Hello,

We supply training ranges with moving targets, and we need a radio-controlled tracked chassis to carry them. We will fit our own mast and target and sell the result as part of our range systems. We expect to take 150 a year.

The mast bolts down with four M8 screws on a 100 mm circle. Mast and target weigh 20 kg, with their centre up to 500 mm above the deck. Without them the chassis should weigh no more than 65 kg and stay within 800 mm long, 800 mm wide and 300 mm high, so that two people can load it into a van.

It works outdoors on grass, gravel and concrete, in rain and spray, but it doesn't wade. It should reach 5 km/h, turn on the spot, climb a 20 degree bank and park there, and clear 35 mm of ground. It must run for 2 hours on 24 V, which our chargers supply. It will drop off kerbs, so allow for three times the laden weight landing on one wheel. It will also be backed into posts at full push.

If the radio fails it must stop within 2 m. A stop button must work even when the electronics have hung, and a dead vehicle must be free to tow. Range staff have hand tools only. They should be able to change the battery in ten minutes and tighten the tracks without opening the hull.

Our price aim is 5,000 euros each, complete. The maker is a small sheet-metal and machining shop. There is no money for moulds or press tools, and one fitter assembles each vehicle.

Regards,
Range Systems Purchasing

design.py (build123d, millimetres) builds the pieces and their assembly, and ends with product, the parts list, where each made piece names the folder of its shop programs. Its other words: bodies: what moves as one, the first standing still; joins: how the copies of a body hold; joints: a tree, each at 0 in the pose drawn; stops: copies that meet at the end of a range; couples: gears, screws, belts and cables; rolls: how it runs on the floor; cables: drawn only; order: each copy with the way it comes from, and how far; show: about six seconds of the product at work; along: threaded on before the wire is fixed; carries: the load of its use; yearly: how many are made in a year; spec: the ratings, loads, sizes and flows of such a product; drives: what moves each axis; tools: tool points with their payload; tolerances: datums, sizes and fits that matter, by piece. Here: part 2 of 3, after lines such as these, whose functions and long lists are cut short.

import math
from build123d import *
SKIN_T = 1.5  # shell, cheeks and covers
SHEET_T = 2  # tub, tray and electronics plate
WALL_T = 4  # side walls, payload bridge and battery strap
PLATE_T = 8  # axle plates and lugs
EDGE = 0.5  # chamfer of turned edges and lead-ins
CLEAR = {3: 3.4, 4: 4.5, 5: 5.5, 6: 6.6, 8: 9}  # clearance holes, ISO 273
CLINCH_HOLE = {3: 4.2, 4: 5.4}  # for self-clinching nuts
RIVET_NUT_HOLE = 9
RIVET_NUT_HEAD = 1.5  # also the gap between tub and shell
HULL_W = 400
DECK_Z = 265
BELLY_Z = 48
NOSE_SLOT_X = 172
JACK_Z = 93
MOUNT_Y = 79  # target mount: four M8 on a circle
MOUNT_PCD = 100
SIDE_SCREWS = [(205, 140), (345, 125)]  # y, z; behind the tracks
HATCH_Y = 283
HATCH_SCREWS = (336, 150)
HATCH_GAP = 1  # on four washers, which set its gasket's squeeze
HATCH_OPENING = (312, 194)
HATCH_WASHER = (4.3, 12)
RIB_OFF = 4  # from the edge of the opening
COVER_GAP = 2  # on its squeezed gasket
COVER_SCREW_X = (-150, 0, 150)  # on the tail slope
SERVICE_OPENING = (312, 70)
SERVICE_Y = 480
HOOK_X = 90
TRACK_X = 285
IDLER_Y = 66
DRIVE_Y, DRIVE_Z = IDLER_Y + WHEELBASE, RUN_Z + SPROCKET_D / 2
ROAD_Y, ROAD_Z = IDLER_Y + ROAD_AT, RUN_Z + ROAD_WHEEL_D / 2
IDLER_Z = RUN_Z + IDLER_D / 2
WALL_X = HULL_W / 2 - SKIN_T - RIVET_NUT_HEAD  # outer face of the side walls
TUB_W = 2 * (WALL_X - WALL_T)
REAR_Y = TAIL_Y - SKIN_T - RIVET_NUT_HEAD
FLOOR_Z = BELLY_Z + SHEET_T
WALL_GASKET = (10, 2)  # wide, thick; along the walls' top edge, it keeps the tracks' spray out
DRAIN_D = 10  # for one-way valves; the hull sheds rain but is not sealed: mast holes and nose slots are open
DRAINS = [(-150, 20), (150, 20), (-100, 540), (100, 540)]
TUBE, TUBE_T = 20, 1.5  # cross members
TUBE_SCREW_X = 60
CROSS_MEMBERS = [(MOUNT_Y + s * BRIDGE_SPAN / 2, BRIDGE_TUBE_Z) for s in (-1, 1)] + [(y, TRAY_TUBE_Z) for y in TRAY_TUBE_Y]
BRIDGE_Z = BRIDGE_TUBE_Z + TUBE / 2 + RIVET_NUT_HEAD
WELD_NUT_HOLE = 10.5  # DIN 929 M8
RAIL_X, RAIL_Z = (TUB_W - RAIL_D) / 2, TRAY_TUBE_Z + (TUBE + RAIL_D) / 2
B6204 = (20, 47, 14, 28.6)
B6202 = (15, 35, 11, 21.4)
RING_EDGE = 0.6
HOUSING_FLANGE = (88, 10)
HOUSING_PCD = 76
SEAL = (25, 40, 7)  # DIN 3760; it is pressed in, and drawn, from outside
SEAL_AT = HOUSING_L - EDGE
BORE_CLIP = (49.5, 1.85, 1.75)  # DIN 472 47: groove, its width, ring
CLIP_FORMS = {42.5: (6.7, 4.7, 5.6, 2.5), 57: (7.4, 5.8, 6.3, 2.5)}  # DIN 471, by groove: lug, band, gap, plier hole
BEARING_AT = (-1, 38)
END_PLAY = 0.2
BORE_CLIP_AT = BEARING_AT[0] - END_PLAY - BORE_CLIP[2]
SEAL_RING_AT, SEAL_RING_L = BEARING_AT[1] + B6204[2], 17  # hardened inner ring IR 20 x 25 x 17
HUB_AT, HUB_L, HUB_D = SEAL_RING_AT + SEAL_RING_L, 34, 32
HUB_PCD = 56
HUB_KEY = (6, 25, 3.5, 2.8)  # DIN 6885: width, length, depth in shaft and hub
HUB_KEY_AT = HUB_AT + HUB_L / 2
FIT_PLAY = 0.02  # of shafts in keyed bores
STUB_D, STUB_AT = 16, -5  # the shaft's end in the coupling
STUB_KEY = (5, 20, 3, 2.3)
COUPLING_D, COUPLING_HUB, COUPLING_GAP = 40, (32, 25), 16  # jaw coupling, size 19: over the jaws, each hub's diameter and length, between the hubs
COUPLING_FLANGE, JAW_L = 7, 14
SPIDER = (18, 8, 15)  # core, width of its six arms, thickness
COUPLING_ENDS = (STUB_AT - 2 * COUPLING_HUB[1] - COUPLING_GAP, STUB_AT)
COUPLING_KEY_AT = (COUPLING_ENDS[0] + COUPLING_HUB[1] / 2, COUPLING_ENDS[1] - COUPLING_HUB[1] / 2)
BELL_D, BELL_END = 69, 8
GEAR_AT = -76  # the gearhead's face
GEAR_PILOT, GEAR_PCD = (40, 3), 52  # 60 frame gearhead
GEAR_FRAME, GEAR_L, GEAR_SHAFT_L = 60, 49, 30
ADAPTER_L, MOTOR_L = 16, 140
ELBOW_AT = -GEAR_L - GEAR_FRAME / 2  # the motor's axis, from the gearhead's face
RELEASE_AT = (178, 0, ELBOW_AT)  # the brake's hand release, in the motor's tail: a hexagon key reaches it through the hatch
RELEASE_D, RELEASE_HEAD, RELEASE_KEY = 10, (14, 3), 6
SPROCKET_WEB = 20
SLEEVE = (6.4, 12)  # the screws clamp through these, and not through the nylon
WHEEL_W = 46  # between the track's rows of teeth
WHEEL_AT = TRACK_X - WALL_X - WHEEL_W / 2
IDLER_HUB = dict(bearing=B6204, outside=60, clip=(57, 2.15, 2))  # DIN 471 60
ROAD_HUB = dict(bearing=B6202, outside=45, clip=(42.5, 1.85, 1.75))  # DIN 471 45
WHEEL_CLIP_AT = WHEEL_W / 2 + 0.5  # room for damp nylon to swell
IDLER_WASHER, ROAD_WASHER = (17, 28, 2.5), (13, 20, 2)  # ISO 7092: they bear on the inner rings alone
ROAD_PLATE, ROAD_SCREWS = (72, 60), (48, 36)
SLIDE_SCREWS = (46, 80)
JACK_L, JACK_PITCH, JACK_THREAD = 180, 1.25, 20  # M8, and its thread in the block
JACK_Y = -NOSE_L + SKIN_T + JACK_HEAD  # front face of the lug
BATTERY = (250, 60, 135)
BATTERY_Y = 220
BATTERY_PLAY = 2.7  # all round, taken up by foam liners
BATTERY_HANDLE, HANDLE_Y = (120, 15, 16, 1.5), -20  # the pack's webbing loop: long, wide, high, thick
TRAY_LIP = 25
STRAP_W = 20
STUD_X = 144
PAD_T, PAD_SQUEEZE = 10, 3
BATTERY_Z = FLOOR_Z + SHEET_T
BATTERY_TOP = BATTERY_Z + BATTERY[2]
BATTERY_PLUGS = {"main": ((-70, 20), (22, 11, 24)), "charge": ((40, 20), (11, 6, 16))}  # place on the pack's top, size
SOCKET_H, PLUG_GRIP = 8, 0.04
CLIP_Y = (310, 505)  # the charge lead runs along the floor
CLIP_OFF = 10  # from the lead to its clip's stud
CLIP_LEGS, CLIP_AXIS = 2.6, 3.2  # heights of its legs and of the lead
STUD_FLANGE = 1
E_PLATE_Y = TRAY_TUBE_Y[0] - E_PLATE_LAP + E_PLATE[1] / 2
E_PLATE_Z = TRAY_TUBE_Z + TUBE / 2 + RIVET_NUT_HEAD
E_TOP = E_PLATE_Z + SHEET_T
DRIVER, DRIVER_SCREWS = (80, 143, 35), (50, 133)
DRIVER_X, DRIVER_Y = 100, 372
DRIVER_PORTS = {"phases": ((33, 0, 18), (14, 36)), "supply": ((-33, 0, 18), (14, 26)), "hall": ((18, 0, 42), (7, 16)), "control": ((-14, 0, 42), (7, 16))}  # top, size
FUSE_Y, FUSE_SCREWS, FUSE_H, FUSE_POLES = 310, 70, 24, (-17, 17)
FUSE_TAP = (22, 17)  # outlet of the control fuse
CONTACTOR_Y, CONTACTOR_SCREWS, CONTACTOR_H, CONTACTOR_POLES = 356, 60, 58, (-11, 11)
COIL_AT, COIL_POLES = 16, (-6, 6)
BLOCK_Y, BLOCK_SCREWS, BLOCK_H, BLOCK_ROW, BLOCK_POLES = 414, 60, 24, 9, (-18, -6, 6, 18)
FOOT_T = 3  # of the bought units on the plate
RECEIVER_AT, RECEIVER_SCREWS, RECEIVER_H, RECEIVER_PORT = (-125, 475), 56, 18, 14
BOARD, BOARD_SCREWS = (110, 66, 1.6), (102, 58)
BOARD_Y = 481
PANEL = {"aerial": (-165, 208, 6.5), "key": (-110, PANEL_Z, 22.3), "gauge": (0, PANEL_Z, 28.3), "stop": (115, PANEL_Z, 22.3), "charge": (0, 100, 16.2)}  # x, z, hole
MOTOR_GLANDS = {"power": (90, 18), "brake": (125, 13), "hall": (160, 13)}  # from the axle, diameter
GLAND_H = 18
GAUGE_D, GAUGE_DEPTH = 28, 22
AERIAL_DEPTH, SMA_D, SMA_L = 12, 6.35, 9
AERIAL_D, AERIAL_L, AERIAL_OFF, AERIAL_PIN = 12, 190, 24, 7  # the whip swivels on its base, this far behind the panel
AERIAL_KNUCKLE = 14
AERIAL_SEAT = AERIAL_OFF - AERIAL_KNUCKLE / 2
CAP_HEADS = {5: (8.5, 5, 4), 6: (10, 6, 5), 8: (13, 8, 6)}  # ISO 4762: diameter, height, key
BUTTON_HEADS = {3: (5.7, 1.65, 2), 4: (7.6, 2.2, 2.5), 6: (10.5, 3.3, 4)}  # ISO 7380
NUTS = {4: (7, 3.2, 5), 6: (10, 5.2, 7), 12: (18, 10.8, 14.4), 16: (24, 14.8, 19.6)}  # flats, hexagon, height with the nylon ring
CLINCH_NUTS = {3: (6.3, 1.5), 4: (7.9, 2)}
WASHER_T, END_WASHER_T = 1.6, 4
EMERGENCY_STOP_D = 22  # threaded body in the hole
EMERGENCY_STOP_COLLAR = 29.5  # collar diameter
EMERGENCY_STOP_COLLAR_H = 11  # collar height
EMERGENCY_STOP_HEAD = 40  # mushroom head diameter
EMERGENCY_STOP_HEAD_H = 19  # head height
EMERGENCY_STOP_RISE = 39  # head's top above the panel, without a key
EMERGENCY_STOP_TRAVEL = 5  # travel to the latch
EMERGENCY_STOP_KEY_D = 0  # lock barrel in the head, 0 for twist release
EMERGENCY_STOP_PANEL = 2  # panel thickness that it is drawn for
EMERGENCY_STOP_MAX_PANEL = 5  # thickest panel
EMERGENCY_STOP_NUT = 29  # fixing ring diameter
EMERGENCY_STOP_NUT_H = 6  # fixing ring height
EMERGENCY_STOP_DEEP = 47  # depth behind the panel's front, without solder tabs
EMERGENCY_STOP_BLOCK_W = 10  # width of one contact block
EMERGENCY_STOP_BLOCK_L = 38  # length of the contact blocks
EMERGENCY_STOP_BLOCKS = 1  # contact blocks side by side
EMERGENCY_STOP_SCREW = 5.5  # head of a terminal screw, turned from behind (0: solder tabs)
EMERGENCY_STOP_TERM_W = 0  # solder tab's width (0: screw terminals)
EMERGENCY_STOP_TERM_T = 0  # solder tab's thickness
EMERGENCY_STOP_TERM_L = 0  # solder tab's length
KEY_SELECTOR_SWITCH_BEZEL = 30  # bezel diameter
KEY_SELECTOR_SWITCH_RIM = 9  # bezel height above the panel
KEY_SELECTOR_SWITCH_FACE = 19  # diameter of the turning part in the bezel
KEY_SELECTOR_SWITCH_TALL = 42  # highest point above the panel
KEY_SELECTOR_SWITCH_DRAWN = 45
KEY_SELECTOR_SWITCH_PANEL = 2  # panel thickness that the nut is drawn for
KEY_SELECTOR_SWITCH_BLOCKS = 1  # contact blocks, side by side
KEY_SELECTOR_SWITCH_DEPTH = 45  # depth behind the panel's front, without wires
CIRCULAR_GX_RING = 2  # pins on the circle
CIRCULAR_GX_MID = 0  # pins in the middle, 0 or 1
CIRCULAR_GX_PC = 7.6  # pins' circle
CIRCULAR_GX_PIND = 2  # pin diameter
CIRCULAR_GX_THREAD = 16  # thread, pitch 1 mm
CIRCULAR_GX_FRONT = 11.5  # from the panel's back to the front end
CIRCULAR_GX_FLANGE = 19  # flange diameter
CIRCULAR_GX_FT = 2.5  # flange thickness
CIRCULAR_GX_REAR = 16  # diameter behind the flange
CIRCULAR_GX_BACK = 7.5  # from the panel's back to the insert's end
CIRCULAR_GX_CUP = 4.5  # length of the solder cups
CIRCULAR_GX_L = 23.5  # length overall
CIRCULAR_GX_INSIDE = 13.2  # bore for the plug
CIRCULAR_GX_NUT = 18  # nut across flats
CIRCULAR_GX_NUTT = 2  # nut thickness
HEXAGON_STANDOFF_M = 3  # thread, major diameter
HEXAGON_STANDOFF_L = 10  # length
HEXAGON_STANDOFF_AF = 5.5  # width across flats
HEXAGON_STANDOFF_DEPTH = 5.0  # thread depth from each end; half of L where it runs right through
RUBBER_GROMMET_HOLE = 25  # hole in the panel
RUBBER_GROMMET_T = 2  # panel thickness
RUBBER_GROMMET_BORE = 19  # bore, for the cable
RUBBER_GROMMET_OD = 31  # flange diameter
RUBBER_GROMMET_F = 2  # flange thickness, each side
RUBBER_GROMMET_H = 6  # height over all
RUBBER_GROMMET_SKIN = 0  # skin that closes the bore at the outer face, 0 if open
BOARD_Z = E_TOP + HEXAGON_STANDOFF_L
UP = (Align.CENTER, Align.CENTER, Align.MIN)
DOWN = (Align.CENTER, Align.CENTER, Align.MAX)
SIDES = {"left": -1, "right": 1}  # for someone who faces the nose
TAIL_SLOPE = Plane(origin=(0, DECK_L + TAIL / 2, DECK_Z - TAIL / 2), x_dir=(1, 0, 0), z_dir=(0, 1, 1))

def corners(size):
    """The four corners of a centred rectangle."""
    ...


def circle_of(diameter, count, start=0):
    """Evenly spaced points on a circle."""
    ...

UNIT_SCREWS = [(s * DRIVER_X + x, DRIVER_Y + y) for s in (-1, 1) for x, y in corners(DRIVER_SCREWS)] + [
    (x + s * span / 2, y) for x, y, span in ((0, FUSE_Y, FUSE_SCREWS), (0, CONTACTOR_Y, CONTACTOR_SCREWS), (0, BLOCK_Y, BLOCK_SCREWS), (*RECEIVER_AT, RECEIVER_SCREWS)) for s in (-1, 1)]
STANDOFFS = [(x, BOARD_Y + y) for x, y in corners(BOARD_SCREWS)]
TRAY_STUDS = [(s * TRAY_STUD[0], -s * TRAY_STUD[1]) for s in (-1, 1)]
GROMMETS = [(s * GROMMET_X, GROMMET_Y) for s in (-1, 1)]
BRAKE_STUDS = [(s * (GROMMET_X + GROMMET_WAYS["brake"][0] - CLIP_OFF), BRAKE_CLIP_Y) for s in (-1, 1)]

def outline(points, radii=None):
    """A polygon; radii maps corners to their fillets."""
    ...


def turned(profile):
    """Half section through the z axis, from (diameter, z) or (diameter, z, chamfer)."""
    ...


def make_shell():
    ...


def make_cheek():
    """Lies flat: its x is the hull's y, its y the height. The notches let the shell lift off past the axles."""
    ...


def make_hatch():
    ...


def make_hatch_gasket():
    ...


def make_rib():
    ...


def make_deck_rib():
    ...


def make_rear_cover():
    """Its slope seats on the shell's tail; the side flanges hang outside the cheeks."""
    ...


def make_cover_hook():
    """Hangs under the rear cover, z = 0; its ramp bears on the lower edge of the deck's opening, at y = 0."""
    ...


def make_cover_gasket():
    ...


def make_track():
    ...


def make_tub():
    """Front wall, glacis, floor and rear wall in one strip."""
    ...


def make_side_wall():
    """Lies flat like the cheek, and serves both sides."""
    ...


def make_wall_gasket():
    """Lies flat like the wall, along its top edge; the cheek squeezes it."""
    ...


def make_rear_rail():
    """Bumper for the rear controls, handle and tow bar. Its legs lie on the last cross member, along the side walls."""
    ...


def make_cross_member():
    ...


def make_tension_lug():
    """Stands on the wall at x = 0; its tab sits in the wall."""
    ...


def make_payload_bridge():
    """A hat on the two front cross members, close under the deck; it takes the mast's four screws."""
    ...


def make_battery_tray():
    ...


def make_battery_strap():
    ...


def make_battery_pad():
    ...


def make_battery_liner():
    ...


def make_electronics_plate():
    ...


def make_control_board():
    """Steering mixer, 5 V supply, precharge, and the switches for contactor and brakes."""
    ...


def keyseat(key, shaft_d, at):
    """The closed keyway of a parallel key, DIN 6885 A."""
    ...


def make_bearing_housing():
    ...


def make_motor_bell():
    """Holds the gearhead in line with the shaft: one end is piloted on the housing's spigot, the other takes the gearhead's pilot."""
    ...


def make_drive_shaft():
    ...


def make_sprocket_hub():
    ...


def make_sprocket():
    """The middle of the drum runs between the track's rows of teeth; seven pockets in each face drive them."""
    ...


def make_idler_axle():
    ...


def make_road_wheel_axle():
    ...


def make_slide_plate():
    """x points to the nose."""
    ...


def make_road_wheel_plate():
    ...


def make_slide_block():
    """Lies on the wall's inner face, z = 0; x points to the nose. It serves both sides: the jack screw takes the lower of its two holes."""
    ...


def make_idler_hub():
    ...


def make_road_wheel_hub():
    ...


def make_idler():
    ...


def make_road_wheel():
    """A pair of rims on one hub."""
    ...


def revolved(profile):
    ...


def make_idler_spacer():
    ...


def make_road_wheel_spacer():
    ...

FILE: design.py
# ---------------------------------------------------------------- standard parts

def socket_screw(profile, top, key, depth):
    with BuildPart() as screw:
        revolve(turned(profile), Axis.Z)
        with BuildSketch(Plane.XY.offset(top)):
            RegularPolygon(key / 2, 6, major_radius=False)
        extrude(amount=-depth, mode=Mode.SUBTRACT)
    return screw.part


def make_cap_screw(d, length):
    head, high, key = CAP_HEADS[d]
    return socket_screw([(0, -length), (d, -length, 0.6), (d, 0), (head, 0), (head, high, d / 10), (0, high)], high, key, 0.55 * high)


def make_button_screw(d, length):
    head, high, key = BUTTON_HEADS[d]
    dome = [(head, 0), (head, 0.15 * high), (0.9 * head, 0.4 * high), (0.7 * head, 0.75 * high), (0.46 * head, high)]
    return socket_screw([(0, -length), (d, -length, d / 10), (d, 0), *dome, (0, high)], high, key, 0.6 * high)


def make_set_screw():
    return socket_screw([(0, -6), (6, -6, 0.6), (6, 0), (0, 0)], 0, 3, 2.3)


def hex_nut(d, flats, high, over_all=0):
    with BuildPart() as nut:
        with BuildSketch():
            RegularPolygon(flats / 2, 6, major_radius=False)
        extrude(amount=high)
        revolve(turned([(0, 0), (flats, 0), (1.2 * flats, 0.08 * flats), (1.2 * flats, high), (0, high)]), Axis.Z, mode=Mode.INTERSECT)
        if over_all > high:
            with Locations((0, 0, high)):
                Cone(0.47 * flats, 0.4 * flats, over_all - high, align=UP)
        Hole(d / 2)
    return nut.part


def make_nut(d):
    return hex_nut(d, *NUTS[d])


def ring(bore, outside, high, start=0):
    return revolved([(bore, start), (outside, start), (outside, start + high), (bore, start + high)])


def make_inner_ring(bearing):
    bore, _, width, outside = bearing
    return revolved([(bore, 0, RING_EDGE), (outside, 0), (outside, width), (bore, width, RING_EDGE)])


def make_outer_ring(bearing):
    return revolved([(bearing[3] + 0.6, 0), (bearing[1], 0, RING_EDGE), (*bearing[1:3], RING_EDGE), (bearing[3] + 0.6, bearing[2])])


def make_clinch_nut(d):
    body, high = CLINCH_NUTS[d]
    return revolved([(d, -0.9), (CLINCH_HOLE[d], -0.9), (CLINCH_HOLE[d], 0), (body, 0), (body, high), (d, high)])


def make_rivet_nut(reach):
    body, neck = RIVET_NUT_HOLE - 0.1, 7.2
    return revolved([(6, -reach), (body, -reach, 0.4), (body, 0), (13, 0), (13, RIVET_NUT_HEAD), (neck, RIVET_NUT_HEAD), (neck, 6.5 - reach), (6, 6.5 - reach)])


def make_weld_nut():
    with BuildPart() as nut:
        with BuildSketch():
            RegularPolygon(14 / 2, 6, major_radius=False)
        extrude(amount=6.5)
        Cylinder((WELD_NUT_HOLE - 0.1) / 2, 0.9, align=DOWN)
        Hole(8 / 2)
    return nut.part


def make_weld_stud(d, length):
    return revolved([(0, 0), (d + 1.5, 0), (d + 1.5, STUD_FLANGE), (d, STUD_FLANGE), (d, length, d / 10), (0, length)])


def make_clinch_stud():
    return revolved([(0, 0), (4, 0), (4, 12, 0.45), (0, 12)])


def make_key(key):
    with BuildPart() as piece:
        with BuildSketch():
            SlotOverall(key[1], key[0])
        extrude(amount=key[0])
        chamfer(piece.faces().filter_by(Plane.XY).edges(), 0.3)
    return piece.part


def make_bore_circlip():
    outer, lug, band, gap = BORE_CLIP[0] / 2, 6.4, 4.4, 7.3
    with BuildPart() as clip:
        with BuildSketch():
            Circle(outer)
            with Locations((0, -0.2 * band)):
                Circle(outer - 0.8 * band, mode=Mode.SUBTRACT)
            with Locations((0, lug - outer)):
                Rectangle(2.5 * gap, lug, align=(Align.CENTER, Align.MAX))
            Circle(outer, mode=Mode.INTERSECT)
            Rectangle(gap, 2 * outer, align=(Align.CENTER, Align.MAX), mode=Mode.SUBTRACT)
            with Locations((-6.2, 4.6 - outer), (6.2, 4.6 - outer)):
                Circle(2.5 / 2, mode=Mode.SUBTRACT)
        extrude(amount=BORE_CLIP[2])
    return clip.part


def make_shaft_circlip(sizes):
    inner, (lug, band, gap, hole) = sizes[0] / 2, CLIP_FORMS[sizes[0]]
    across = gap / 2 + hole
    with BuildPart() as clip:
        with BuildSketch():
            with Locations((0, 0.2 * band)):
                Circle(inner + 0.8 * band)
            Rectangle(gap + 4 * hole, inner + lug, align=(Align.CENTER, Align.MAX))
            Circle(inner + lug, mode=Mode.INTERSECT)
            Circle(inner, mode=Mode.SUBTRACT)
            Rectangle(gap, 2 * inner, align=(Align.CENTER, Align.MAX), mode=Mode.SUBTRACT)
            with Locations((0, -math.sqrt((inner + lug - hole) ** 2 - across**2))), GridLocations(2 * across, 0, 2, 1):
                Circle(hole / 2, mode=Mode.SUBTRACT)
        extrude(amount=sizes[2])
    return clip.part


def make_shaft_seal():
    """The air side lies on z = 0."""
    d, outside, width = SEAL
    case = [(outside - 1, 0), (outside, 0.7), (outside, width - 0.7), (outside - 1, width), (outside - 4, width), (outside - 4, 2)]
    lips = [(d + 4, 2), (d + 5, 6), (d + 3.2, 6.6), (d, 5), (d + 2.8, 2), (d, 0.7), (d, 0.3), (d + 3, 0)]
    return revolved(case + lips)


def make_seal_ring():
    return revolved([(B6204[0], 0, 0.3), (SEAL[0], 0, 0.3), (SEAL[0], SEAL_RING_L, EDGE), (B6204[0], SEAL_RING_L, 0.3)])


def spider_outline():
    core, arm, _ = SPIDER
    with BuildSketch(mode=Mode.PRIVATE) as star:
        Circle(core / 2)
        with PolarLocations(0, 6):
            Rectangle(COUPLING_D, arm, align=(Align.MIN, Align.CENTER))
        Circle(COUPLING_D / 2, mode=Mode.INTERSECT)
    return star.sketch


def make_coupling_spider():
    with BuildPart() as spider:
        with BuildSketch():
            add(spider_outline())
        extrude(amount=SPIDER[2] / 2, both=True)
    return spider.part


def make_coupling_hub():
    """Its back lies on z = 0; three jaws stand on its face, in every second gap of the spider."""
    d, long = COUPLING_HUB
    flange = long - COUPLING_FLANGE
    with BuildPart() as hub:
        revolve(turned([(STUB_D, 0, EDGE), (d, 0, EDGE), (d, flange), (COUPLING_D, flange, EDGE), (COUPLING_D, long), (STUB_D, long)]), Axis.Z)
        with BuildSketch(Plane.XY.offset(long)):
            with PolarLocations(0, 3):
                add(outline([(0, 0), *circle_of(2 * COUPLING_D, 6)[:2]]))
            Circle(COUPLING_D / 2, mode=Mode.INTERSECT)
            add(spider_outline(), mode=Mode.SUBTRACT)
            Circle(SPIDER[0] / 2 + 1, mode=Mode.SUBTRACT)
        extrude(amount=JAW_L)
        Box(STUB_D / 2 + STUB_KEY[3], STUB_KEY[0], long, align=(Align.MIN, Align.CENTER, Align.MIN), mode=Mode.SUBTRACT)
        with BuildSketch(Plane.YZ), Locations((0, long / 2)):
            Circle(6 / 2)  # M6 set screw, on the key
        extrude(amount=d, mode=Mode.SUBTRACT)
    return hub.part


def make_drain_valve():
    """A grommet in the floor, whose underside is z = 0; water from outside presses the lips of its bill shut."""
    flange, bore, bill = DRAIN_D + 4, DRAIN_D - 4, 6
    with BuildPart() as valve:
        revolve(turned([(0, -1.5), (flange, -1.5, EDGE), (flange, 0), (DRAIN_D, 0), (DRAIN_D, SHEET_T), (DRAIN_D + 2, SHEET_T), (DRAIN_D - 1, SHEET_T + 1.5), (bore, SHEET_T + 1.5), (bore, 0), (0, 0)]), Axis.Z)
        with BuildSketch(Plane.YZ):
            add(outline([(-4, -1.5), (4, -1.5), (0.8, -1.5 - bill), (-0.8, -1.5 - bill)]))
        extrude(amount=4, both=True)
    return valve.part


def make_p_clip():
    """For a 4 mm lead that runs along y above x = 0."""
    bore, end = 4, 15
    with BuildPart() as clip:
        with BuildSketch(Plane.XZ):
            Rectangle(end, CLIP_LEGS, align=(Align.MIN, Align.MIN))
            with Locations((0, CLIP_AXIS)):
                Circle(CLIP_AXIS)
                Circle(bore / 2, mode=Mode.SUBTRACT)
        extrude(amount=5, both=True)
        with Locations((CLIP_OFF, 0)):
            Hole(4.4 / 2)
    return clip.part


# ---------------------------------------------------------------- bought units

def make_gearhead():
    """Right-angle planetary gearhead: its face is z = 0, and the motor lies along +x."""
    with BuildPart() as gearhead:
        Cylinder(GEAR_PILOT[0] / 2, GEAR_PILOT[1], align=UP)
        Cylinder(GEAR_FRAME / 2, GEAR_L, align=DOWN)
        with BuildSketch(Plane.XY.offset(-GEAR_L)):
            RectangleRounded(GEAR_FRAME, GEAR_FRAME, 5)
        extrude(amount=-GEAR_FRAME)
        with BuildSketch(Plane.YZ.offset(GEAR_FRAME / 2)), Locations((0, ELBOW_AT)):
            Circle(0.4 * GEAR_FRAME)
        extrude(amount=ADAPTER_L)
        with BuildSketch(Plane.YZ.offset(GEAR_FRAME / 2 + ADAPTER_L)), Locations((0, ELBOW_AT)):
            RectangleRounded(GEAR_FRAME, GEAR_FRAME, 5)
        extrude(amount=-ADAPTER_L / 2)
        with Locations((0, 0, GEAR_PILOT[1])):
            Hole(STUB_D / 2 + 0.1, 4 * GEAR_PILOT[1])
        with Locations(*circle_of(GEAR_PCD, 4, 45)):
            Hole(5 / 2, 10)  # M5
    return gearhead.part


def make_motor():
    """Brushless motor with Hall sensors and a spring brake, in the gearhead's coordinates."""
    start = GEAR_FRAME / 2 + ADAPTER_L
    with BuildPart() as motor:
        for at, long, corner in ((0, 10, 5), (10, 90, 14), (100, MOTOR_L - 100, 8)):  # flange, stator, brake and sensor cover
            with BuildSketch(Plane.YZ.offset(start + at)) as section, Locations((0, ELBOW_AT)):
                Rectangle(GEAR_FRAME, GEAR_FRAME)
                chamfer(section.vertices(), corner / 2)
            extrude(amount=long)
        for at, d in MOTOR_GLANDS.values():
            with Locations((at, 0, -GEAR_L)):
                Cylinder(d / 2, GLAND_H, align=UP)
        with Locations(Location(RELEASE_AT, (90, 0, 0))):
            Hole(RELEASE_D / 2 + 0.05)
    return motor.part


def make_brake_release():
    """The motor's cam spindle, with a socket at each end: a quarter turn lifts the brake off, and it stays there, past centre."""
    (head, high), half = RELEASE_HEAD, GEAR_FRAME / 2 + 0.1
    with BuildPart() as spindle:
        add(socket_screw([(0, 0), (RELEASE_D, 0), (RELEASE_D, half), (head, half), (head, half + high, EDGE), (0, half + high)], half + high, RELEASE_KEY, RELEASE_KEY))
        mirror(about=Plane.XY)
    return spindle.part


def make_gearhead_shaft():
    with BuildPart() as shaft:
        inside = -3 * GEAR_PILOT[1]
        revolve(turned([(0, inside), (STUB_D - FIT_PLAY, inside), (STUB_D - FIT_PLAY, GEAR_SHAFT_L, EDGE), (0, GEAR_SHAFT_L)]), Axis.Z)
        add(keyseat(STUB_KEY, STUB_D, COUPLING_KEY_AT[0] - GEAR_AT), mode=Mode.SUBTRACT)
    return shaft.part


def make_battery():
    with BuildPart() as pack:
        Box(*BATTERY, align=UP)
        fillet(pack.edges(), 3)
        for spot, size in BATTERY_PLUGS.values():
            with Locations((*spot, BATTERY[2])):
                Box(size[0] - 2, size[1] - 2, SOCKET_H, align=UP)
        long, wide, high, thick = BATTERY_HANDLE
        with BuildSketch(Plane.XZ.offset(-HANDLE_Y)), Locations((0, BATTERY[2])):
            Trapezoid(long, high, 45, align=(Align.CENTER, Align.MIN))
            Trapezoid(long - 3 * thick, high - thick, 45, align=(Align.CENTER, Align.MIN), mode=Mode.SUBTRACT)
        extrude(amount=wide / 2, both=True)
    return pack.part


def make_battery_plug(size):
    with BuildPart() as plug:
        Box(*size, align=UP)
        chamfer(plug.edges().filter_by(Axis.Z).group_by(Axis.X)[-1], 1)  # keyed
        Box(size[0] - 2 - PLUG_GRIP, size[1] - 2 - PLUG_GRIP, SOCKET_H, align=UP, mode=Mode.SUBTRACT)
    return plug.part


def footed(size, screws):
    """The base of a unit that is screwed to the electronics plate."""
    with BuildPart(mode=Mode.PRIVATE) as foot:
        with BuildSketch():
            RectangleRounded(*size, 4)
            with Locations(*screws):
                Circle(CLEAR[4] / 2, mode=Mode.SUBTRACT)
        extrude(amount=FOOT_T)
    return foot.part


def make_motor_driver():
    """+x is the motor's side: phases and Hall socket there, supply and control socket opposite."""
    wide, long, high = DRIVER
    with BuildPart() as driver:
        add(footed((wide, long), corners(DRIVER_SCREWS)))
        Box(wide - 28, long - 24, high, align=UP)
        with Locations((0, 0, high)), GridLocations(6, long / 2 + 6, 8, 2):
            Box(3, long / 2 - 26, 12, align=DOWN, mode=Mode.SUBTRACT)  # fins
        for (x, y, z), size in DRIVER_PORTS.values():
            with Locations((x, y, 0)):
                Box(*size, z, align=UP)
    return driver.part


def make_fuse_box():
    with BuildPart() as holder:
        add(footed((FUSE_SCREWS + 14, 24), [(-FUSE_SCREWS / 2, 0), (FUSE_SCREWS / 2, 0)]))
        Box(FUSE_SCREWS - 16, 24, FUSE_H - 4, align=UP)
        with Locations((0, 0, FUSE_H - 4)):
            Box(14, 12, 7, align=UP)  # main fuse
        with Locations(*[(x, 0, FUSE_H) for x in FUSE_POLES]):
            Cylinder(4, 4, align=DOWN)
        with Locations((0, FUSE_TAP[1])):
            Box(FUSE_SCREWS - 16, 10, FUSE_H - 4, align=UP)
            Box(11, 4, FUSE_H + 4, align=UP)  # control fuse
        with Locations((*FUSE_TAP, FUSE_H)):
            Cylinder(3, 4, align=DOWN)
    return holder.part


def make_contactor():
    with BuildPart() as contactor:
        add(footed((CONTACTOR_SCREWS + 14, 20), [(-CONTACTOR_SCREWS / 2, 0), (CONTACTOR_SCREWS / 2, 0)]))
        Cylinder(22, CONTACTOR_H - 8, align=UP)
        with Locations((0, 0, CONTACTOR_H - 8)):
            Box(2, 24, 10, align=UP)  # barrier between the studs
        with Locations(*[(x, 0, CONTACTOR_H) for x in CONTACTOR_POLES]):
            Cylinder(4, 8, align=DOWN)
        with Locations(*[(x, COIL_AT, CONTACTOR_H - 8) for x in COIL_POLES]):
            Box(4.8, 0.8, 8, align=UP)
    return contactor.part


def make_distribution_block():
    with BuildPart() as block:
        add(footed((BLOCK_SCREWS + 14, 20), [(-BLOCK_SCREWS / 2, 0), (BLOCK_SCREWS / 2, 0)]))
        Box(BLOCK_SCREWS - 12, 4 * BLOCK_ROW, BLOCK_H - 4, align=UP)
        Box(BLOCK_SCREWS - 12, 2, BLOCK_H + 2, align=UP)  # barrier between plus and minus
        with Locations(*[(x, y, BLOCK_H) for x in BLOCK_POLES for y in (-BLOCK_ROW, BLOCK_ROW)]):
            Cylinder(4, 4, align=DOWN)
    return block.part


def make_receiver():
    with BuildPart() as receiver:
        add(footed((RECEIVER_SCREWS + 12, 26), [(-RECEIVER_SCREWS / 2, 0), (RECEIVER_SCREWS / 2, 0)]))
        Box(RECEIVER_SCREWS - 14, 26, RECEIVER_H - 4, align=UP)
        with Locations((RECEIVER_PORT, 0)):
            Box(8, 10, RECEIVER_H, align=UP)  # servo socket
        with Locations((-RECEIVER_PORT, 0)):
            Cylinder(3, RECEIVER_H, align=UP)  # aerial socket
    return receiver.part


def make_gauge_nut():
    with BuildPart() as nut:
        add(ring(GAUGE_D, GAUGE_D + 7, 5, -SHEET_T - 5))
        with PolarLocations(GAUGE_D / 2 + 3.6, 12):
            Hole(1.2)
    return nut.part


def make_gauge():
    """Panel parts: the panel's outer face is z = 0."""
    with BuildPart() as gauge:
        revolve(turned([(0, -GAUGE_DEPTH), (GAUGE_D, -GAUGE_DEPTH), (GAUGE_D, 0), (36, 0), (36, 4, 1.5), (0, 4)]), Axis.Z)
        with Locations((0, 0, 4)), GridLocations(0, 4.5, 1, 5):
            Box(9, 3, 0.6, align=DOWN, mode=Mode.SUBTRACT)  # five steps of charge
    return gauge.part


def make_charge_cap():
    """Screws onto the socket's front, over its pins."""
    end = CIRCULAR_GX_FRONT - SHEET_T
    return revolved([(CIRCULAR_GX_THREAD, end - 6), (19, end - 6, EDGE), (19, end + 2, EDGE), (0, end + 2), (0, end), (CIRCULAR_GX_THREAD, end)])


def make_sma_socket():
    """Its flange lies behind the panel."""
    return revolved([(0, -AERIAL_DEPTH), (4, -AERIAL_DEPTH), (4, -SHEET_T - 3), (9, -SHEET_T - 3), (9, -SHEET_T), (SMA_D, -SHEET_T), (SMA_D, SMA_L), (0, SMA_L)])


def make_aerial_base():
    return revolved([(SMA_D, SMA_L - 5), (AERIAL_D, SMA_L - 5, EDGE), (AERIAL_D, AERIAL_SEAT), (AERIAL_PIN, AERIAL_SEAT), (AERIAL_PIN, AERIAL_OFF), (0, AERIAL_OFF), (0, SMA_L), (SMA_D, SMA_L)])


def make_aerial():
    """The whip, folded along the rear face for carrying; raised, its upper 130 stand above the deck."""
    with BuildPart() as whip:
        with Locations((0, 0, AERIAL_OFF)):
            Cylinder(AERIAL_KNUCKLE / 2, AERIAL_KNUCKLE)
            Cone(AERIAL_D / 2, AERIAL_D / 3, AERIAL_L, rotation=(-90, 0, 0), align=UP)
        fillet(whip.edges().sort_by(Axis.Y)[-1], AERIAL_D / 4)
        with Locations((0, 0, AERIAL_SEAT)):
            Cylinder(AERIAL_PIN / 2 + 0.05, AERIAL_KNUCKLE / 2 + END_PLAY, align=UP, mode=Mode.SUBTRACT)
    return whip.part


# ---------------------------------------------------------------- catalogue units

def make_emergency_stop_body():
    with BuildPart() as body:
        Cylinder(EMERGENCY_STOP_COLLAR / 2, EMERGENCY_STOP_COLLAR_H, align=(Align.CENTER, Align.CENTER, Align.MIN))
        fillet(body.edges().group_by(Axis.Z)[-1], 1.2)
        Cylinder(EMERGENCY_STOP_D / 2, EMERGENCY_STOP_MAX_PANEL + EMERGENCY_STOP_NUT_H + 2, rotation=(180, 0, 0), align=(Align.CENTER, Align.CENTER, Align.MIN))
        with Locations((0, 0, EMERGENCY_STOP_COLLAR_H)):
            Cylinder(0.41 * EMERGENCY_STOP_D + 0.15, 2 * EMERGENCY_STOP_TRAVEL + 2, mode=Mode.SUBTRACT)  # the head's stem slides here
    return body.part


def make_emergency_stop_head():
    with BuildPart() as head:
        with Locations((0, 0, EMERGENCY_STOP_RISE - EMERGENCY_STOP_HEAD_H / 2)):
            Cylinder(EMERGENCY_STOP_HEAD / 2, EMERGENCY_STOP_HEAD_H)
        fillet(head.edges().group_by(Axis.Z)[-1], 0.5 * EMERGENCY_STOP_HEAD_H)
        fillet(head.edges().group_by(Axis.Z)[0], 1.5)
        with Locations((0, 0, EMERGENCY_STOP_COLLAR_H - 0.8)):
            Cylinder(0.41 * EMERGENCY_STOP_D, EMERGENCY_STOP_RISE - EMERGENCY_STOP_COLLAR_H - 2, align=(Align.CENTER, Align.CENTER, Align.MIN))
        if EMERGENCY_STOP_KEY_D:
            with Locations((0, 0, EMERGENCY_STOP_RISE - 1)):
                Cylinder(EMERGENCY_STOP_KEY_D / 2, 5, align=(Align.CENTER, Align.CENTER, Align.MIN))
            with Locations((0, 0, EMERGENCY_STOP_RISE + 4)):
                Box(2, 0.55 * EMERGENCY_STOP_KEY_D, 6, mode=Mode.SUBTRACT)  # keyway
        else:
            with BuildSketch(Plane.XY.offset(EMERGENCY_STOP_RISE)):  # arrows that show the way to turn
                for a in (0, 120, 240):
                    SlotArc(CenterArc((0, 0), 0.19 * EMERGENCY_STOP_HEAD, a, 60), 0.035 * EMERGENCY_STOP_HEAD)
                    with Locations(Location((0.19 * EMERGENCY_STOP_HEAD * math.cos(math.radians(a)), 0.19 * EMERGENCY_STOP_HEAD * math.sin(math.radians(a)), 0), (0, 0, a + 30))):
                        RegularPolygon(0.07 * EMERGENCY_STOP_HEAD, 3)
            extrude(amount=-0.7, mode=Mode.SUBTRACT)
    return head.part


def make_emergency_stop_nut():
    with BuildPart() as nut:
        with Locations((0, 0, -EMERGENCY_STOP_PANEL - EMERGENCY_STOP_NUT_H / 2)):
            Cylinder(EMERGENCY_STOP_NUT / 2, EMERGENCY_STOP_NUT_H)
            with PolarLocations(EMERGENCY_STOP_NUT / 2, 12):
                Cylinder(0.05 * EMERGENCY_STOP_NUT, EMERGENCY_STOP_NUT_H, mode=Mode.SUBTRACT)
            Cylinder(EMERGENCY_STOP_D / 2, EMERGENCY_STOP_NUT_H, mode=Mode.SUBTRACT)
    return nut.part


def make_emergency_stop_contacts():
    top = -EMERGENCY_STOP_MAX_PANEL - EMERGENCY_STOP_NUT_H - 2
    with BuildPart() as contacts:
        with Locations((0, 0, top - 3)):
            Box(EMERGENCY_STOP_COLLAR, EMERGENCY_STOP_COLLAR, 6)  # coupling on the body's end
        fillet(contacts.edges().filter_by(Axis.Z), 2)
        with Locations((0, 0, (top - 6 - EMERGENCY_STOP_DEEP) / 2)):
            with GridLocations(EMERGENCY_STOP_BLOCK_W, 0, EMERGENCY_STOP_BLOCKS, 1):
                Box(EMERGENCY_STOP_BLOCK_W - 0.3, EMERGENCY_STOP_BLOCK_L, EMERGENCY_STOP_DEEP + top - 6)
        if EMERGENCY_STOP_SCREW:
            with GridLocations(EMERGENCY_STOP_BLOCK_W, EMERGENCY_STOP_BLOCK_L, EMERGENCY_STOP_BLOCKS, 2):
                with Locations((0, 0, 8 - EMERGENCY_STOP_DEEP)):
                    Box(4.5, 12, 4.5, mode=Mode.SUBTRACT)  # the wire goes in at the block's end
            with GridLocations(EMERGENCY_STOP_BLOCK_W, EMERGENCY_STOP_BLOCK_L - 10, EMERGENCY_STOP_BLOCKS, 2):
                with Locations((0, 0, -EMERGENCY_STOP_DEEP)):
                    Cylinder(EMERGENCY_STOP_SCREW / 2 + 0.5, 6, mode=Mode.SUBTRACT)
                with Locations((0, 0, 2.2 - EMERGENCY_STOP_DEEP)):
                    Cylinder(EMERGENCY_STOP_SCREW / 2, 2.4)  # terminal screw, sunk
                with Locations((0, 0, 1 - EMERGENCY_STOP_DEEP)):
                    Box(EMERGENCY_STOP_SCREW, 1, 1.6, mode=Mode.SUBTRACT)
        else:
            with Locations((0, 0, -EMERGENCY_STOP_DEEP - EMERGENCY_STOP_TERM_L / 2)):
                with GridLocations(EMERGENCY_STOP_BLOCK_W, EMERGENCY_STOP_BLOCK_L - 1.6 * EMERGENCY_STOP_TERM_W, EMERGENCY_STOP_BLOCKS, 2):
                    Box(EMERGENCY_STOP_TERM_W, EMERGENCY_STOP_TERM_T, EMERGENCY_STOP_TERM_L)
    return contacts.part


def make_key_selector_switch_head():
    with BuildPart() as head:
        with Locations((0, 0, KEY_SELECTOR_SWITCH_RIM / 2)):
            Cylinder(KEY_SELECTOR_SWITCH_BEZEL / 2, KEY_SELECTOR_SWITCH_RIM)
        chamfer(head.edges().group_by(Axis.Z)[-1], 1.5)
        with Locations((0, 0, -8)):
            Cylinder(11, 16)  # M22 barrel through the panel
        with Locations((0, 11.5, -0.4 * KEY_SELECTOR_SWITCH_PANEL)):
            Box(3, 2.4, 0.8 * KEY_SELECTOR_SWITCH_PANEL)  # lug that sits in the hole's notch
        with Locations((0, 0, KEY_SELECTOR_SWITCH_RIM / 2 + 1)):
            Cylinder(KEY_SELECTOR_SWITCH_FACE / 2 + 0.15, KEY_SELECTOR_SWITCH_RIM - 2, mode=Mode.SUBTRACT)  # pocket for the turning part
        with Locations((0, 0, -9)):
            Cylinder(8, 14, mode=Mode.SUBTRACT)
    return head.part


def make_key_selector_switch_nut():
    with BuildPart() as nut:
        with Locations((0, 0, -KEY_SELECTOR_SWITCH_PANEL - 2.5)):
            Cylinder(14.3, 5)
            Cylinder(11, 5, mode=Mode.SUBTRACT)
            with PolarLocations(14.6, 12):
                Cylinder(1.2, 5, mode=Mode.SUBTRACT)  # grips for the ring spanner
    return nut.part

def make_key_selector_switch_lock():
    with BuildPart() as lock:
        with Locations((0, 0, KEY_SELECTOR_SWITCH_RIM / 2 + 1.75)):
            Cylinder(KEY_SELECTOR_SWITCH_FACE / 2, KEY_SELECTOR_SWITCH_RIM - 0.5)
        chamfer(lock.edges().group_by(Axis.Z)[-1], 0.6)
        with Locations((0, 0, (KEY_SELECTOR_SWITCH_RIM + KEY_SELECTOR_SWITCH_TALL) / 2 - 6)):
            Box(2, 8, KEY_SELECTOR_SWITCH_TALL - KEY_SELECTOR_SWITCH_RIM - 12)  # the key's blade
        with BuildSketch(Plane.YZ):
            with Locations((0, KEY_SELECTOR_SWITCH_TALL - 10)):
                RectangleRounded(24, 20, 7)
            with Locations((0, KEY_SELECTOR_SWITCH_TALL - 5)):
                Circle(2.5, mode=Mode.SUBTRACT)  # for a key ring
        extrude(amount=1, both=True)
    return lock.part.rotate(Axis.Z, KEY_SELECTOR_SWITCH_DRAWN)


def make_key_selector_switch_contacts():
    deep = KEY_SELECTOR_SWITCH_DEPTH - 20
    with BuildPart() as block:
        with Locations((0, 0, -16)):
            Box(30, 34, 8)  # carrier, clamped on the barrel
        with Locations((0, 0, -14)):
            Cylinder(11.05, 4, mode=Mode.SUBTRACT)
        with Locations((0, 0, -20 - deep / 2)):
            with GridLocations(20, 1, KEY_SELECTOR_SWITCH_BLOCKS, 1):
                Box(9.8, 40, deep)
        with Locations((0, 0, -KEY_SELECTOR_SWITCH_DEPTH)):
            with GridLocations(20, 30, KEY_SELECTOR_SWITCH_BLOCKS, 2):
                Cylinder(3.3, 8, mode=Mode.SUBTRACT)
        with Locations((0, 0, -KEY_SELECTOR_SWITCH_DEPTH + 3)):
            with GridLocations(20, 30, KEY_SELECTOR_SWITCH_BLOCKS, 2):
                Cylinder(2.9, 2)  # terminal screws
                with Locations((0, 0, -1)):
                    Box(5, 0.8, 1.2, mode=Mode.SUBTRACT)
        with Locations((0, 0, -KEY_SELECTOR_SWITCH_DEPTH + 8)):
            with GridLocations(20, 40, KEY_SELECTOR_SWITCH_BLOCKS, 2):
                Box(5, 8, 4, mode=Mode.SUBTRACT)  # wire entries
    return block.part


def make_circular_gx_shell():
    with BuildPart() as shell:
        with BuildSketch(Plane.XY.offset(-CIRCULAR_GX_BACK)):
            Circle(CIRCULAR_GX_REAR / 2)
        extrude(amount=CIRCULAR_GX_BACK)
        with BuildSketch(Plane.XY.offset(-CIRCULAR_GX_FT)):
            Circle(CIRCULAR_GX_FLANGE / 2)
        extrude(amount=CIRCULAR_GX_FT)
        with BuildSketch():
            Circle(CIRCULAR_GX_THREAD / 2)
        extrude(amount=CIRCULAR_GX_FRONT)
        chamfer(shell.faces().sort_by(Axis.Z)[-1].edges(), 0.4)
        Cylinder(CIRCULAR_GX_INSIDE / 2, 3 * CIRCULAR_GX_L, mode=Mode.SUBTRACT)
        with Locations((0, CIRCULAR_GX_INSIDE / 2, 0)):  # the slot for the plug's key
            Box(2.2, 1.2, CIRCULAR_GX_FRONT + 1, align=(Align.CENTER, Align.CENTER, Align.MIN), mode=Mode.SUBTRACT)
    return shell.part


def make_circular_gx_insert():
    with BuildPart() as insert:
        with Locations((0, 0, -CIRCULAR_GX_BACK)):
            Cylinder(CIRCULAR_GX_INSIDE / 2, CIRCULAR_GX_BACK + 1, align=(Align.CENTER, Align.CENTER, Align.MIN))
        with PolarLocations(CIRCULAR_GX_PC / 2, CIRCULAR_GX_RING, start_angle=90 + 180 / CIRCULAR_GX_RING):
            Cylinder(CIRCULAR_GX_PIND / 2 + 0.03, 3 * CIRCULAR_GX_L, mode=Mode.SUBTRACT)
        if CIRCULAR_GX_MID:
            Cylinder(CIRCULAR_GX_PIND / 2 + 0.03, 3 * CIRCULAR_GX_L, mode=Mode.SUBTRACT)
    return insert.part


def make_circular_gx_pins():
    with BuildPart() as pins:
        with BuildSketch(Plane.XY.offset(-CIRCULAR_GX_BACK - CIRCULAR_GX_CUP)) as ends:
            with PolarLocations(CIRCULAR_GX_PC / 2, CIRCULAR_GX_RING, start_angle=90 + 180 / CIRCULAR_GX_RING):
                Circle(CIRCULAR_GX_PIND / 2)
            if CIRCULAR_GX_MID:
                Circle(CIRCULAR_GX_PIND / 2)
        extrude(amount=CIRCULAR_GX_L - 2)
        chamfer(pins.faces().group_by(Axis.Z)[-1].edges(), 0.2 * CIRCULAR_GX_PIND)
        with BuildSketch(Plane.XY.offset(-CIRCULAR_GX_BACK - CIRCULAR_GX_CUP)):  # hollow ends for the solder
            with PolarLocations(CIRCULAR_GX_PC / 2, CIRCULAR_GX_RING, start_angle=90 + 180 / CIRCULAR_GX_RING):
                Circle(0.32 * CIRCULAR_GX_PIND)
            if CIRCULAR_GX_MID:
                Circle(0.32 * CIRCULAR_GX_PIND)
        extrude(amount=CIRCULAR_GX_CUP - 0.5, mode=Mode.SUBTRACT)
    return pins.part


def make_circular_gx_nut():
    with BuildPart() as nut:
        with BuildSketch(Plane.XY.offset(2)):
            RegularPolygon(CIRCULAR_GX_NUT / 2, 6, major_radius=False)
            Circle(CIRCULAR_GX_THREAD / 2 + 0.04, mode=Mode.SUBTRACT)
        extrude(amount=CIRCULAR_GX_NUTT)
    return nut.part


def make_hexagon_standoff_standoff():
    up = (Align.CENTER, Align.CENTER, Align.MIN)
    with BuildPart() as standoff:
        Cylinder(0.59 * HEXAGON_STANDOFF_AF, HEXAGON_STANDOFF_L, align=up)
        chamfer(standoff.edges().filter_by(GeomType.CIRCLE), 0.08 * HEXAGON_STANDOFF_AF)  # turned ends, which cut the hexagon's corners
        with BuildSketch():
            RegularPolygon(HEXAGON_STANDOFF_AF / 2, 6, major_radius=False, rotation=30)
        extrude(amount=HEXAGON_STANDOFF_L, mode=Mode.INTERSECT)
        with Locations((0, 0, 0), (0, 0, HEXAGON_STANDOFF_L - HEXAGON_STANDOFF_DEPTH)):
            Cylinder(HEXAGON_STANDOFF_M / 2, HEXAGON_STANDOFF_DEPTH, align=up, mode=Mode.SUBTRACT)  # threads, at their major diameter
    return standoff.part


def make_rubber_grommet_grommet():
    with BuildPart() as grommet:
        with Locations((0, 0, RUBBER_GROMMET_F / 2), (0, 0, -RUBBER_GROMMET_T - RUBBER_GROMMET_F / 2)):
            Cylinder(RUBBER_GROMMET_OD / 2, RUBBER_GROMMET_F)
        fillet(grommet.edges(), 0.4 * RUBBER_GROMMET_F)
        with Locations((0, 0, -RUBBER_GROMMET_T / 2)):
            Cylinder(RUBBER_GROMMET_HOLE / 2, RUBBER_GROMMET_T)  # the groove that the panel sits in
        with Locations((0, 0, RUBBER_GROMMET_F - RUBBER_GROMMET_SKIN)):
            Cylinder(RUBBER_GROMMET_BORE / 2, RUBBER_GROMMET_H - RUBBER_GROMMET_SKIN, align=(Align.CENTER, Align.CENTER, Align.MAX), mode=Mode.SUBTRACT)
        rims = grommet.edges().filter_by(GeomType.CIRCLE).filter_by(lambda e: abs(e.radius - RUBBER_GROMMET_BORE / 2) < 0.01).sort_by(Axis.Z)
        fillet(rims[:1] if RUBBER_GROMMET_SKIN else rims, 0.2 * RUBBER_GROMMET_F)
    return grommet.part


# ---------------------------------------------------------------- places

def frame(origin, z, x):
    return Plane(origin=origin, x_dir=x, z_dir=z).location


def on_walls(y, z, out=0, x=(0, 0, 1)):
    """A place on each side wall, left then right, with its z pointing outward from the wall's outer face."""
    return [frame((s * (WALL_X + out), y, z), (s, 0, 0), x) for s in SIDES.values()]


def drive(out=0):
    return on_walls(DRIVE_Y, DRIVE_Z, out)


def slide(out=0):
    return on_walls(IDLER_Y, IDLER_Z, out, (0, -1, 0))


def road(out=0):
    return on_walls(ROAD_Y, ROAD_Z, out, (0, -1, 0))


def each(places, spots, turn=Location()):
    return [place * Pos(*spot) * turn for place in places for spot in spots]


def panel(name, out=0):
    x, z, _ = PANEL[name]
    return frame((x, REAR_Y + out, z), (0, 1, 0), (0, 0, 1))


FLIP = Rot(180, 0, 0)
RADIAL = Rot(0, 90, 0)  # z along the keys' direction
GEAR_MOTORS = on_walls(DRIVE_Y, DRIVE_Z, GEAR_AT, (0, -1, 0))
RELEASES = [place * Location(RELEASE_AT, (90, 0, 0)) for place in GEAR_MOTORS]
DRIVERS = [Location((s * DRIVER_X, DRIVER_Y, E_TOP), (0, 0, 90 - 90 * s)) for s in SIDES.values()]
JACKS = [frame((s * NOSE_SLOT_X, JACK_Y, JACK_Z), (0, -1, 0), (1, 0, 0)) for s in SIDES.values()]
WALL_NUTS = [on_walls(y, z)[k] for k in (0, 1) for y, z in SIDE_SCREWS]
TUBE_NUTS = [Location((s * TUBE_SCREW_X, y, z + TUBE / 2)) for y, z in CROSS_MEMBERS for s in SIDES.values()]
HATCH_FIXINGS = each([Pos(0, HATCH_Y, DECK_Z)], corners(HATCH_SCREWS))
COVER_FIXINGS = each([TAIL_SLOPE.location], [(x, 0) for x in COVER_SCREW_X])
BATTERY_STUDS = [Pos(s * STUD_X, BATTERY_Y, FLOOR_Z) for s in SIDES.values()]
CLIP_STUDS = [Pos(CLIP_OFF, y, FLOOR_Z) for y in CLIP_Y] + [Location((x, y, E_TOP), (0, 0, 180 * (x > 0))) for x, y in BRAKE_STUDS]
OPENING_EDGES = [Location((0, HATCH_Y + s * HATCH_OPENING[1] / 2, DECK_Z), (0, 0, 90 - 90 * s)) for s in (-1, 1)]  # y points away from the opening
BATTERY_AT = Pos(0, BATTERY_Y, BATTERY_Z)
LINERS = [frame((0, BATTERY_Y + s * (BATTERY[1] / 2 + BATTERY_PLAY), FLOOR_Z + TRAY_LIP - STRAP_W / 2), (0, -s, 0), (1, 0, 0)) for s in (-1, 1)] + [
    frame((s * (BATTERY[0] / 2 + BATTERY_PLAY), BATTERY_Y, BATTERY_Z + BATTERY[2] / 2), (-s, 0, 0), (0, 0, 1)) for s in (-1, 1)]  # on the tray's lips and the strap's legs
SPROCKET_AT = TRACK_X - WALL_X
WHEEL_END = WHEEL_AT + WHEEL_W


def wheel_bearings(places, bearing):
    return each(places, [(0, 0, WHEEL_AT), (0, 0, WHEEL_END - bearing[2])])


def copies(piece, places):
    return [place * piece for place in places]


if __name__ == "__main__":
    button_3, button_6, clinch_stud, nut_4 = make_button_screw(3, 6), make_button_screw(6, 20), make_clinch_stud(), make_nut(4)
    inner_6204, outer_6204, washer_8 = make_inner_ring(B6204), make_outer_ring(B6204), ring(8.4, 16, WASHER_T)
    drive_bearings = each(drive(), [(0, 0, at) for at in BEARING_AT])
    assembly = Compound(children=[
        Location() * make_tub(),  # Tub-1
        *copies(make_side_wall(), [Plane.YZ.offset(x).location for x in (-WALL_X, TUB_W / 2)]),  # Side wall
        *copies(make_cross_member(), [Pos(0, y, z) for y, z in CROSS_MEMBERS]),  # Cross member
        *copies(make_tension_lug(), [frame((s * TUB_W / 2, JACK_Y, JACK_Z), (0, 1, 0), (-s, 0, 0)) for s in SIDES.values()]),  # Tension lug
        Pos(0, 0, RAIL_Z) * make_rear_rail(),  # Rear rail-1
        *copies(make_wall_gasket(), [Plane.YZ.offset(x).location for x in (-WALL_X - WALL_GASKET[1], WALL_X)]),  # Wall gasket
        *copies(make_drain_valve(), each([Pos(0, 0, BELLY_Z)], DRAINS)),  # Drain valve
        *copies(make_weld_stud(6, 16), BATTERY_STUDS),  # Battery stud
        *copies(clinch_stud, each([Pos(0, BATTERY_Y, BELLY_Z)], TRAY_STUDS)),  # Tray stud
        *copies(clinch_stud, each(CLIP_STUDS, [(0, 0, -SHEET_T)])),  # Clip stud
        *copies(make_rivet_nut(14), TUBE_NUTS),  # Rivet nut
        *copies(make_rivet_nut(16.5), WALL_NUTS),  # Wall rivet nut
        Location() * make_shell(),  # Shell-1
        *copies(make_cheek(), [Plane.YZ.offset(x).location for x in (-HULL_W / 2, HULL_W / 2 - SKIN_T)]),  # Cheek
        *copies(button_6, each(WALL_NUTS, [(0, 0, RIVET_NUT_HEAD + SKIN_T)])),  # Shell screw
        *copies(make_clinch_nut(3), each(HATCH_FIXINGS, [(0, 0, -SKIN_T)], FLIP)),  # Hatch nut
        *copies(make_deck_rib(), each(OPENING_EDGES, [(0, RIB_OFF, -SKIN_T)])),  # Deck rib
        *copies(make_rib(), each(OPENING_EDGES, [(0, -RIB_OFF, HATCH_GAP)], Rot(0, 0, 180))),  # Rib
        *copies(ring(*HATCH_WASHER, HATCH_GAP), HATCH_FIXINGS),  # Hatch washer
        Pos(0, HATCH_Y, DECK_Z) * make_hatch_gasket(),  # Hatch gasket-1
        Pos(0, HATCH_Y, DECK_Z + HATCH_GAP) * make_hatch(),  # Hatch-1
        *copies(button_3, each(HATCH_FIXINGS, [(0, 0, HATCH_GAP + SKIN_T)])),  # Hatch screw
        *copies(make_clinch_nut(4), each(COVER_FIXINGS, [(0, 0, -SKIN_T)], FLIP)),  # Cover nut
        Pos(0, SERVICE_Y, DECK_Z) * make_cover_gasket(),  # Cover gasket-1
        Location() * make_rear_cover(),  # Rear cover-1
        *copies(make_cover_hook(), [Pos(s * HOOK_X, SERVICE_Y - SERVICE_OPENING[1] / 2, DECK_Z + COVER_GAP) for s in SIDES.values()]),  # Cover hook
        *copies(make_button_screw(4, 6), each(COVER_FIXINGS, [(0, 0, SKIN_T)])),  # Cover screw
        Pos(0, MOUNT_Y, BRIDGE_Z) * make_payload_bridge(),  # Payload bridge-1
        *copies(make_weld_nut(), each([Pos(0, MOUNT_Y, DECK_Z - SKIN_T - WALL_T)], circle_of(MOUNT_PCD, 4), FLIP)),  # Mast nut
        *copies(button_6, each(TUBE_NUTS[:4], [(0, 0, RIVET_NUT_HEAD + WALL_T)])),  # Bridge screw
        *copies(make_track(), [Pos(s * TRACK_X, 0, 0) for s in SIDES.values()]),  # Track

        *copies(make_gearhead(), GEAR_MOTORS),  # Gearhead
        *copies(make_motor(), GEAR_MOTORS),  # Motor
        *copies(make_gearhead_shaft(), drive(GEAR_AT)),  # Gearhead shaft
        *copies(make_brake_release(), RELEASES),  # Brake release
        *copies(make_motor_bell(), drive()),  # Motor bell
        *copies(make_cap_screw(5, 16), each(drive(GEAR_AT + BELL_END), circle_of(GEAR_PCD, 4, 45))),  # Gearhead screw
        *copies(make_coupling_hub(), [place * end for place in drive() for end in (Pos(0, 0, COUPLING_ENDS[0]), Pos(0, 0, COUPLING_ENDS[1]) * FLIP)]),  # Coupling hub
        *copies(make_coupling_spider(), drive(sum(COUPLING_ENDS) / 2)),  # Coupling spider
        *copies(make_key(STUB_KEY), each(drive(), [(STUB_D / 2 - STUB_KEY[2], 0, at) for at in COUPLING_KEY_AT], RADIAL)),  # Coupling key
        *copies(make_set_screw(), each(drive(), [(COUPLING_HUB[0] / 2, 0, at) for at in COUPLING_KEY_AT], RADIAL)),  # Set screw
        *copies(make_bearing_housing(), drive()),  # Bearing housing
        *copies(make_cap_screw(6, 25), each(drive(HOUSING_FLANGE[1]), circle_of(HOUSING_PCD, 4, 45))),  # Housing screw
        *copies(make_shaft_seal(), each(drive(), [(0, 0, SEAL_AT)], FLIP)),  # Shaft seal
        *copies(make_drive_shaft(), drive()),  # Drive shaft
        *copies(inner_6204, drive_bearings),  # Drive bearing inner ring
        *copies(outer_6204, drive_bearings),  # Drive bearing outer ring
        *copies(make_bore_circlip(), drive(BORE_CLIP_AT)),  # Bore circlip
        *copies(make_seal_ring(), drive(SEAL_RING_AT)),  # Seal ring
        *copies(make_key(HUB_KEY), each(drive(), [(B6204[0] / 2 - HUB_KEY[2], 0, HUB_KEY_AT)], RADIAL)),  # Hub key
        *copies(make_sprocket_hub(), drive()),  # Sprocket hub
        *copies(ring(8.4, 30, END_WASHER_T), drive(HUB_AT + HUB_L)),  # End washer
        *copies(make_cap_screw(8, 20), drive(HUB_AT + HUB_L + END_WASHER_T)),  # End screw
        *copies(make_sprocket(), drive(SPROCKET_AT)),  # Sprocket
        *copies(ring(*SLEEVE, SPROCKET_WEB), each(drive(SPROCKET_AT - SPROCKET_WEB / 2), circle_of(HUB_PCD, 4, 45))),  # Sprocket sleeve
        *copies(ring(6.4, 18, WASHER_T), each(drive(SPROCKET_AT + SPROCKET_WEB / 2), circle_of(HUB_PCD, 4, 45))),  # Sprocket washer
        *copies(make_cap_screw(6, 30), each(drive(SPROCKET_AT + SPROCKET_WEB / 2 + WASHER_T), circle_of(HUB_PCD, 4, 45))),  # Sprocket screw

        *copies(make_slide_plate(), slide()),  # Slide plate
        *copies(make_idler_axle(), slide()),  # Idler axle
        *copies(make_slide_block(), slide(-WALL_T)),  # Slide block
        *copies(washer_8, each(slide(PLATE_T), corners(SLIDE_SCREWS))),  # Clamp washer
        *copies(make_cap_screw(8, 30), each(slide(PLATE_T + WASHER_T), corners(SLIDE_SCREWS))),  # Clamp screw
        *copies(make_cap_screw(8, JACK_L), JACKS),  # Jack screw
        *copies(make_idler(), slide(SPROCKET_AT)),  # Idler
        *copies(make_idler_hub(), slide(SPROCKET_AT)),  # Idler hub
        *copies(make_shaft_circlip(IDLER_HUB["clip"]), slide(SPROCKET_AT + WHEEL_CLIP_AT)),  # Idler circlip
        *copies(inner_6204, wheel_bearings(slide(), B6204)),  # Idler bearing inner ring
        *copies(outer_6204, wheel_bearings(slide(), B6204)),  # Idler bearing outer ring
        *copies(make_idler_spacer(), slide(WHEEL_AT + B6204[2])),  # Idler spacer
        *copies(ring(*IDLER_WASHER), slide(WHEEL_END)),  # Idler washer
        *copies(make_nut(16), slide(WHEEL_END + IDLER_WASHER[2])),  # Idler nut
        *copies(make_road_wheel_plate(), road()),  # Road wheel plate
        *copies(make_road_wheel_axle(), road()),  # Road wheel axle
        *copies(washer_8, each(road(-WALL_T), corners(ROAD_SCREWS), FLIP)),  # Axle washer
        *copies(make_cap_screw(8, 16), each(road(-WALL_T - WASHER_T), corners(ROAD_SCREWS), FLIP)),  # Axle screw
        *copies(make_road_wheel(), road(SPROCKET_AT)),  # Road wheel
        *copies(make_road_wheel_hub(), road(SPROCKET_AT)),  # Road wheel hub
        *copies(make_shaft_circlip(ROAD_HUB["clip"]), road(SPROCKET_AT + WHEEL_CLIP_AT)),  # Road wheel circlip
        *copies(make_inner_ring(B6202), wheel_bearings(road(), B6202)),  # Road bearing inner ring
        *copies(make_outer_ring(B6202), wheel_bearings(road(), B6202)),  # Road bearing outer ring
        *copies(make_road_wheel_spacer(), road(WHEEL_AT + B6202[2])),  # Road wheel spacer
        *copies(ring(*ROAD_WASHER), road(WHEEL_END)),  # Road wheel washer
        *copies(make_nut(12), road(WHEEL_END + ROAD_WASHER[2])),  # Road wheel nut

        Pos(0, BATTERY_Y, FLOOR_Z) * make_battery_tray(),  # Battery tray-1
        *copies(nut_4, each([BATTERY_AT], TRAY_STUDS)),  # Tray nut
        BATTERY_AT * make_battery(),  # Battery-1
        BATTERY_AT * make_battery_strap(),  # Battery strap-1
        Pos(0, BATTERY_Y, BATTERY_TOP - PAD_SQUEEZE) * make_battery_pad(),  # Battery pad-1
        *copies(make_battery_liner(), LINERS),  # Battery liner
        *copies(make_nut(6), each(BATTERY_STUDS, [(0, 0, SHEET_T + WALL_T)])),  # Strap nut
        BATTERY_AT * Pos(*BATTERY_PLUGS["main"][0], BATTERY[2]) * make_battery_plug(BATTERY_PLUGS["main"][1]),  # Battery plug-1
        BATTERY_AT * Pos(*BATTERY_PLUGS["charge"][0], BATTERY[2]) * make_battery_plug(BATTERY_PLUGS["charge"][1]),  # Charge plug-1
        *copies(make_p_clip(), each(CLIP_STUDS, [(-CLIP_OFF, 0, 0)])),  # Cable clip
        *copies(nut_4, each(CLIP_STUDS, [(0, 0, CLIP_LEGS)])),  # Clip nut
        Pos(0, E_PLATE_Y, E_PLATE_Z) * make_electronics_plate(),  # Electronics plate-1
        *copies(button_6, each(TUBE_NUTS[4:], [(0, 0, RIVET_NUT_HEAD + SHEET_T)])),  # Plate screw
        *copies(make_clinch_nut(4), each([Pos(0, 0, E_PLATE_Z)], UNIT_SCREWS, FLIP)),  # Unit nut
        *copies(make_button_screw(4, 8), each([Pos(0, 0, E_TOP + FOOT_T)], UNIT_SCREWS)),  # Unit screw
        *copies(make_rubber_grommet_grommet(), each([Pos(0, 0, E_TOP)], GROMMETS)),  # Grommet
        *copies(make_motor_driver(), DRIVERS),  # Motor driver
        Pos(0, FUSE_Y, E_TOP) * make_fuse_box(),  # Fuse box-1
        Pos(0, CONTACTOR_Y, E_TOP) * make_contactor(),  # Contactor-1
        Pos(0, BLOCK_Y, E_TOP) * make_distribution_block(),  # Distribution block-1
        Pos(*RECEIVER_AT, E_TOP) * make_receiver(),  # Receiver-1
        *copies(make_hexagon_standoff_standoff(), each([Pos(0, 0, E_TOP)], STANDOFFS)),  # Standoff
        Pos(0, BOARD_Y, BOARD_Z) * make_control_board(),  # Control board-1
        *copies(button_3, each([Pos(0, 0, E_PLATE_Z)], STANDOFFS, FLIP) + each([Pos(0, 0, BOARD_Z + BOARD[2])], STANDOFFS)),  # Board screw
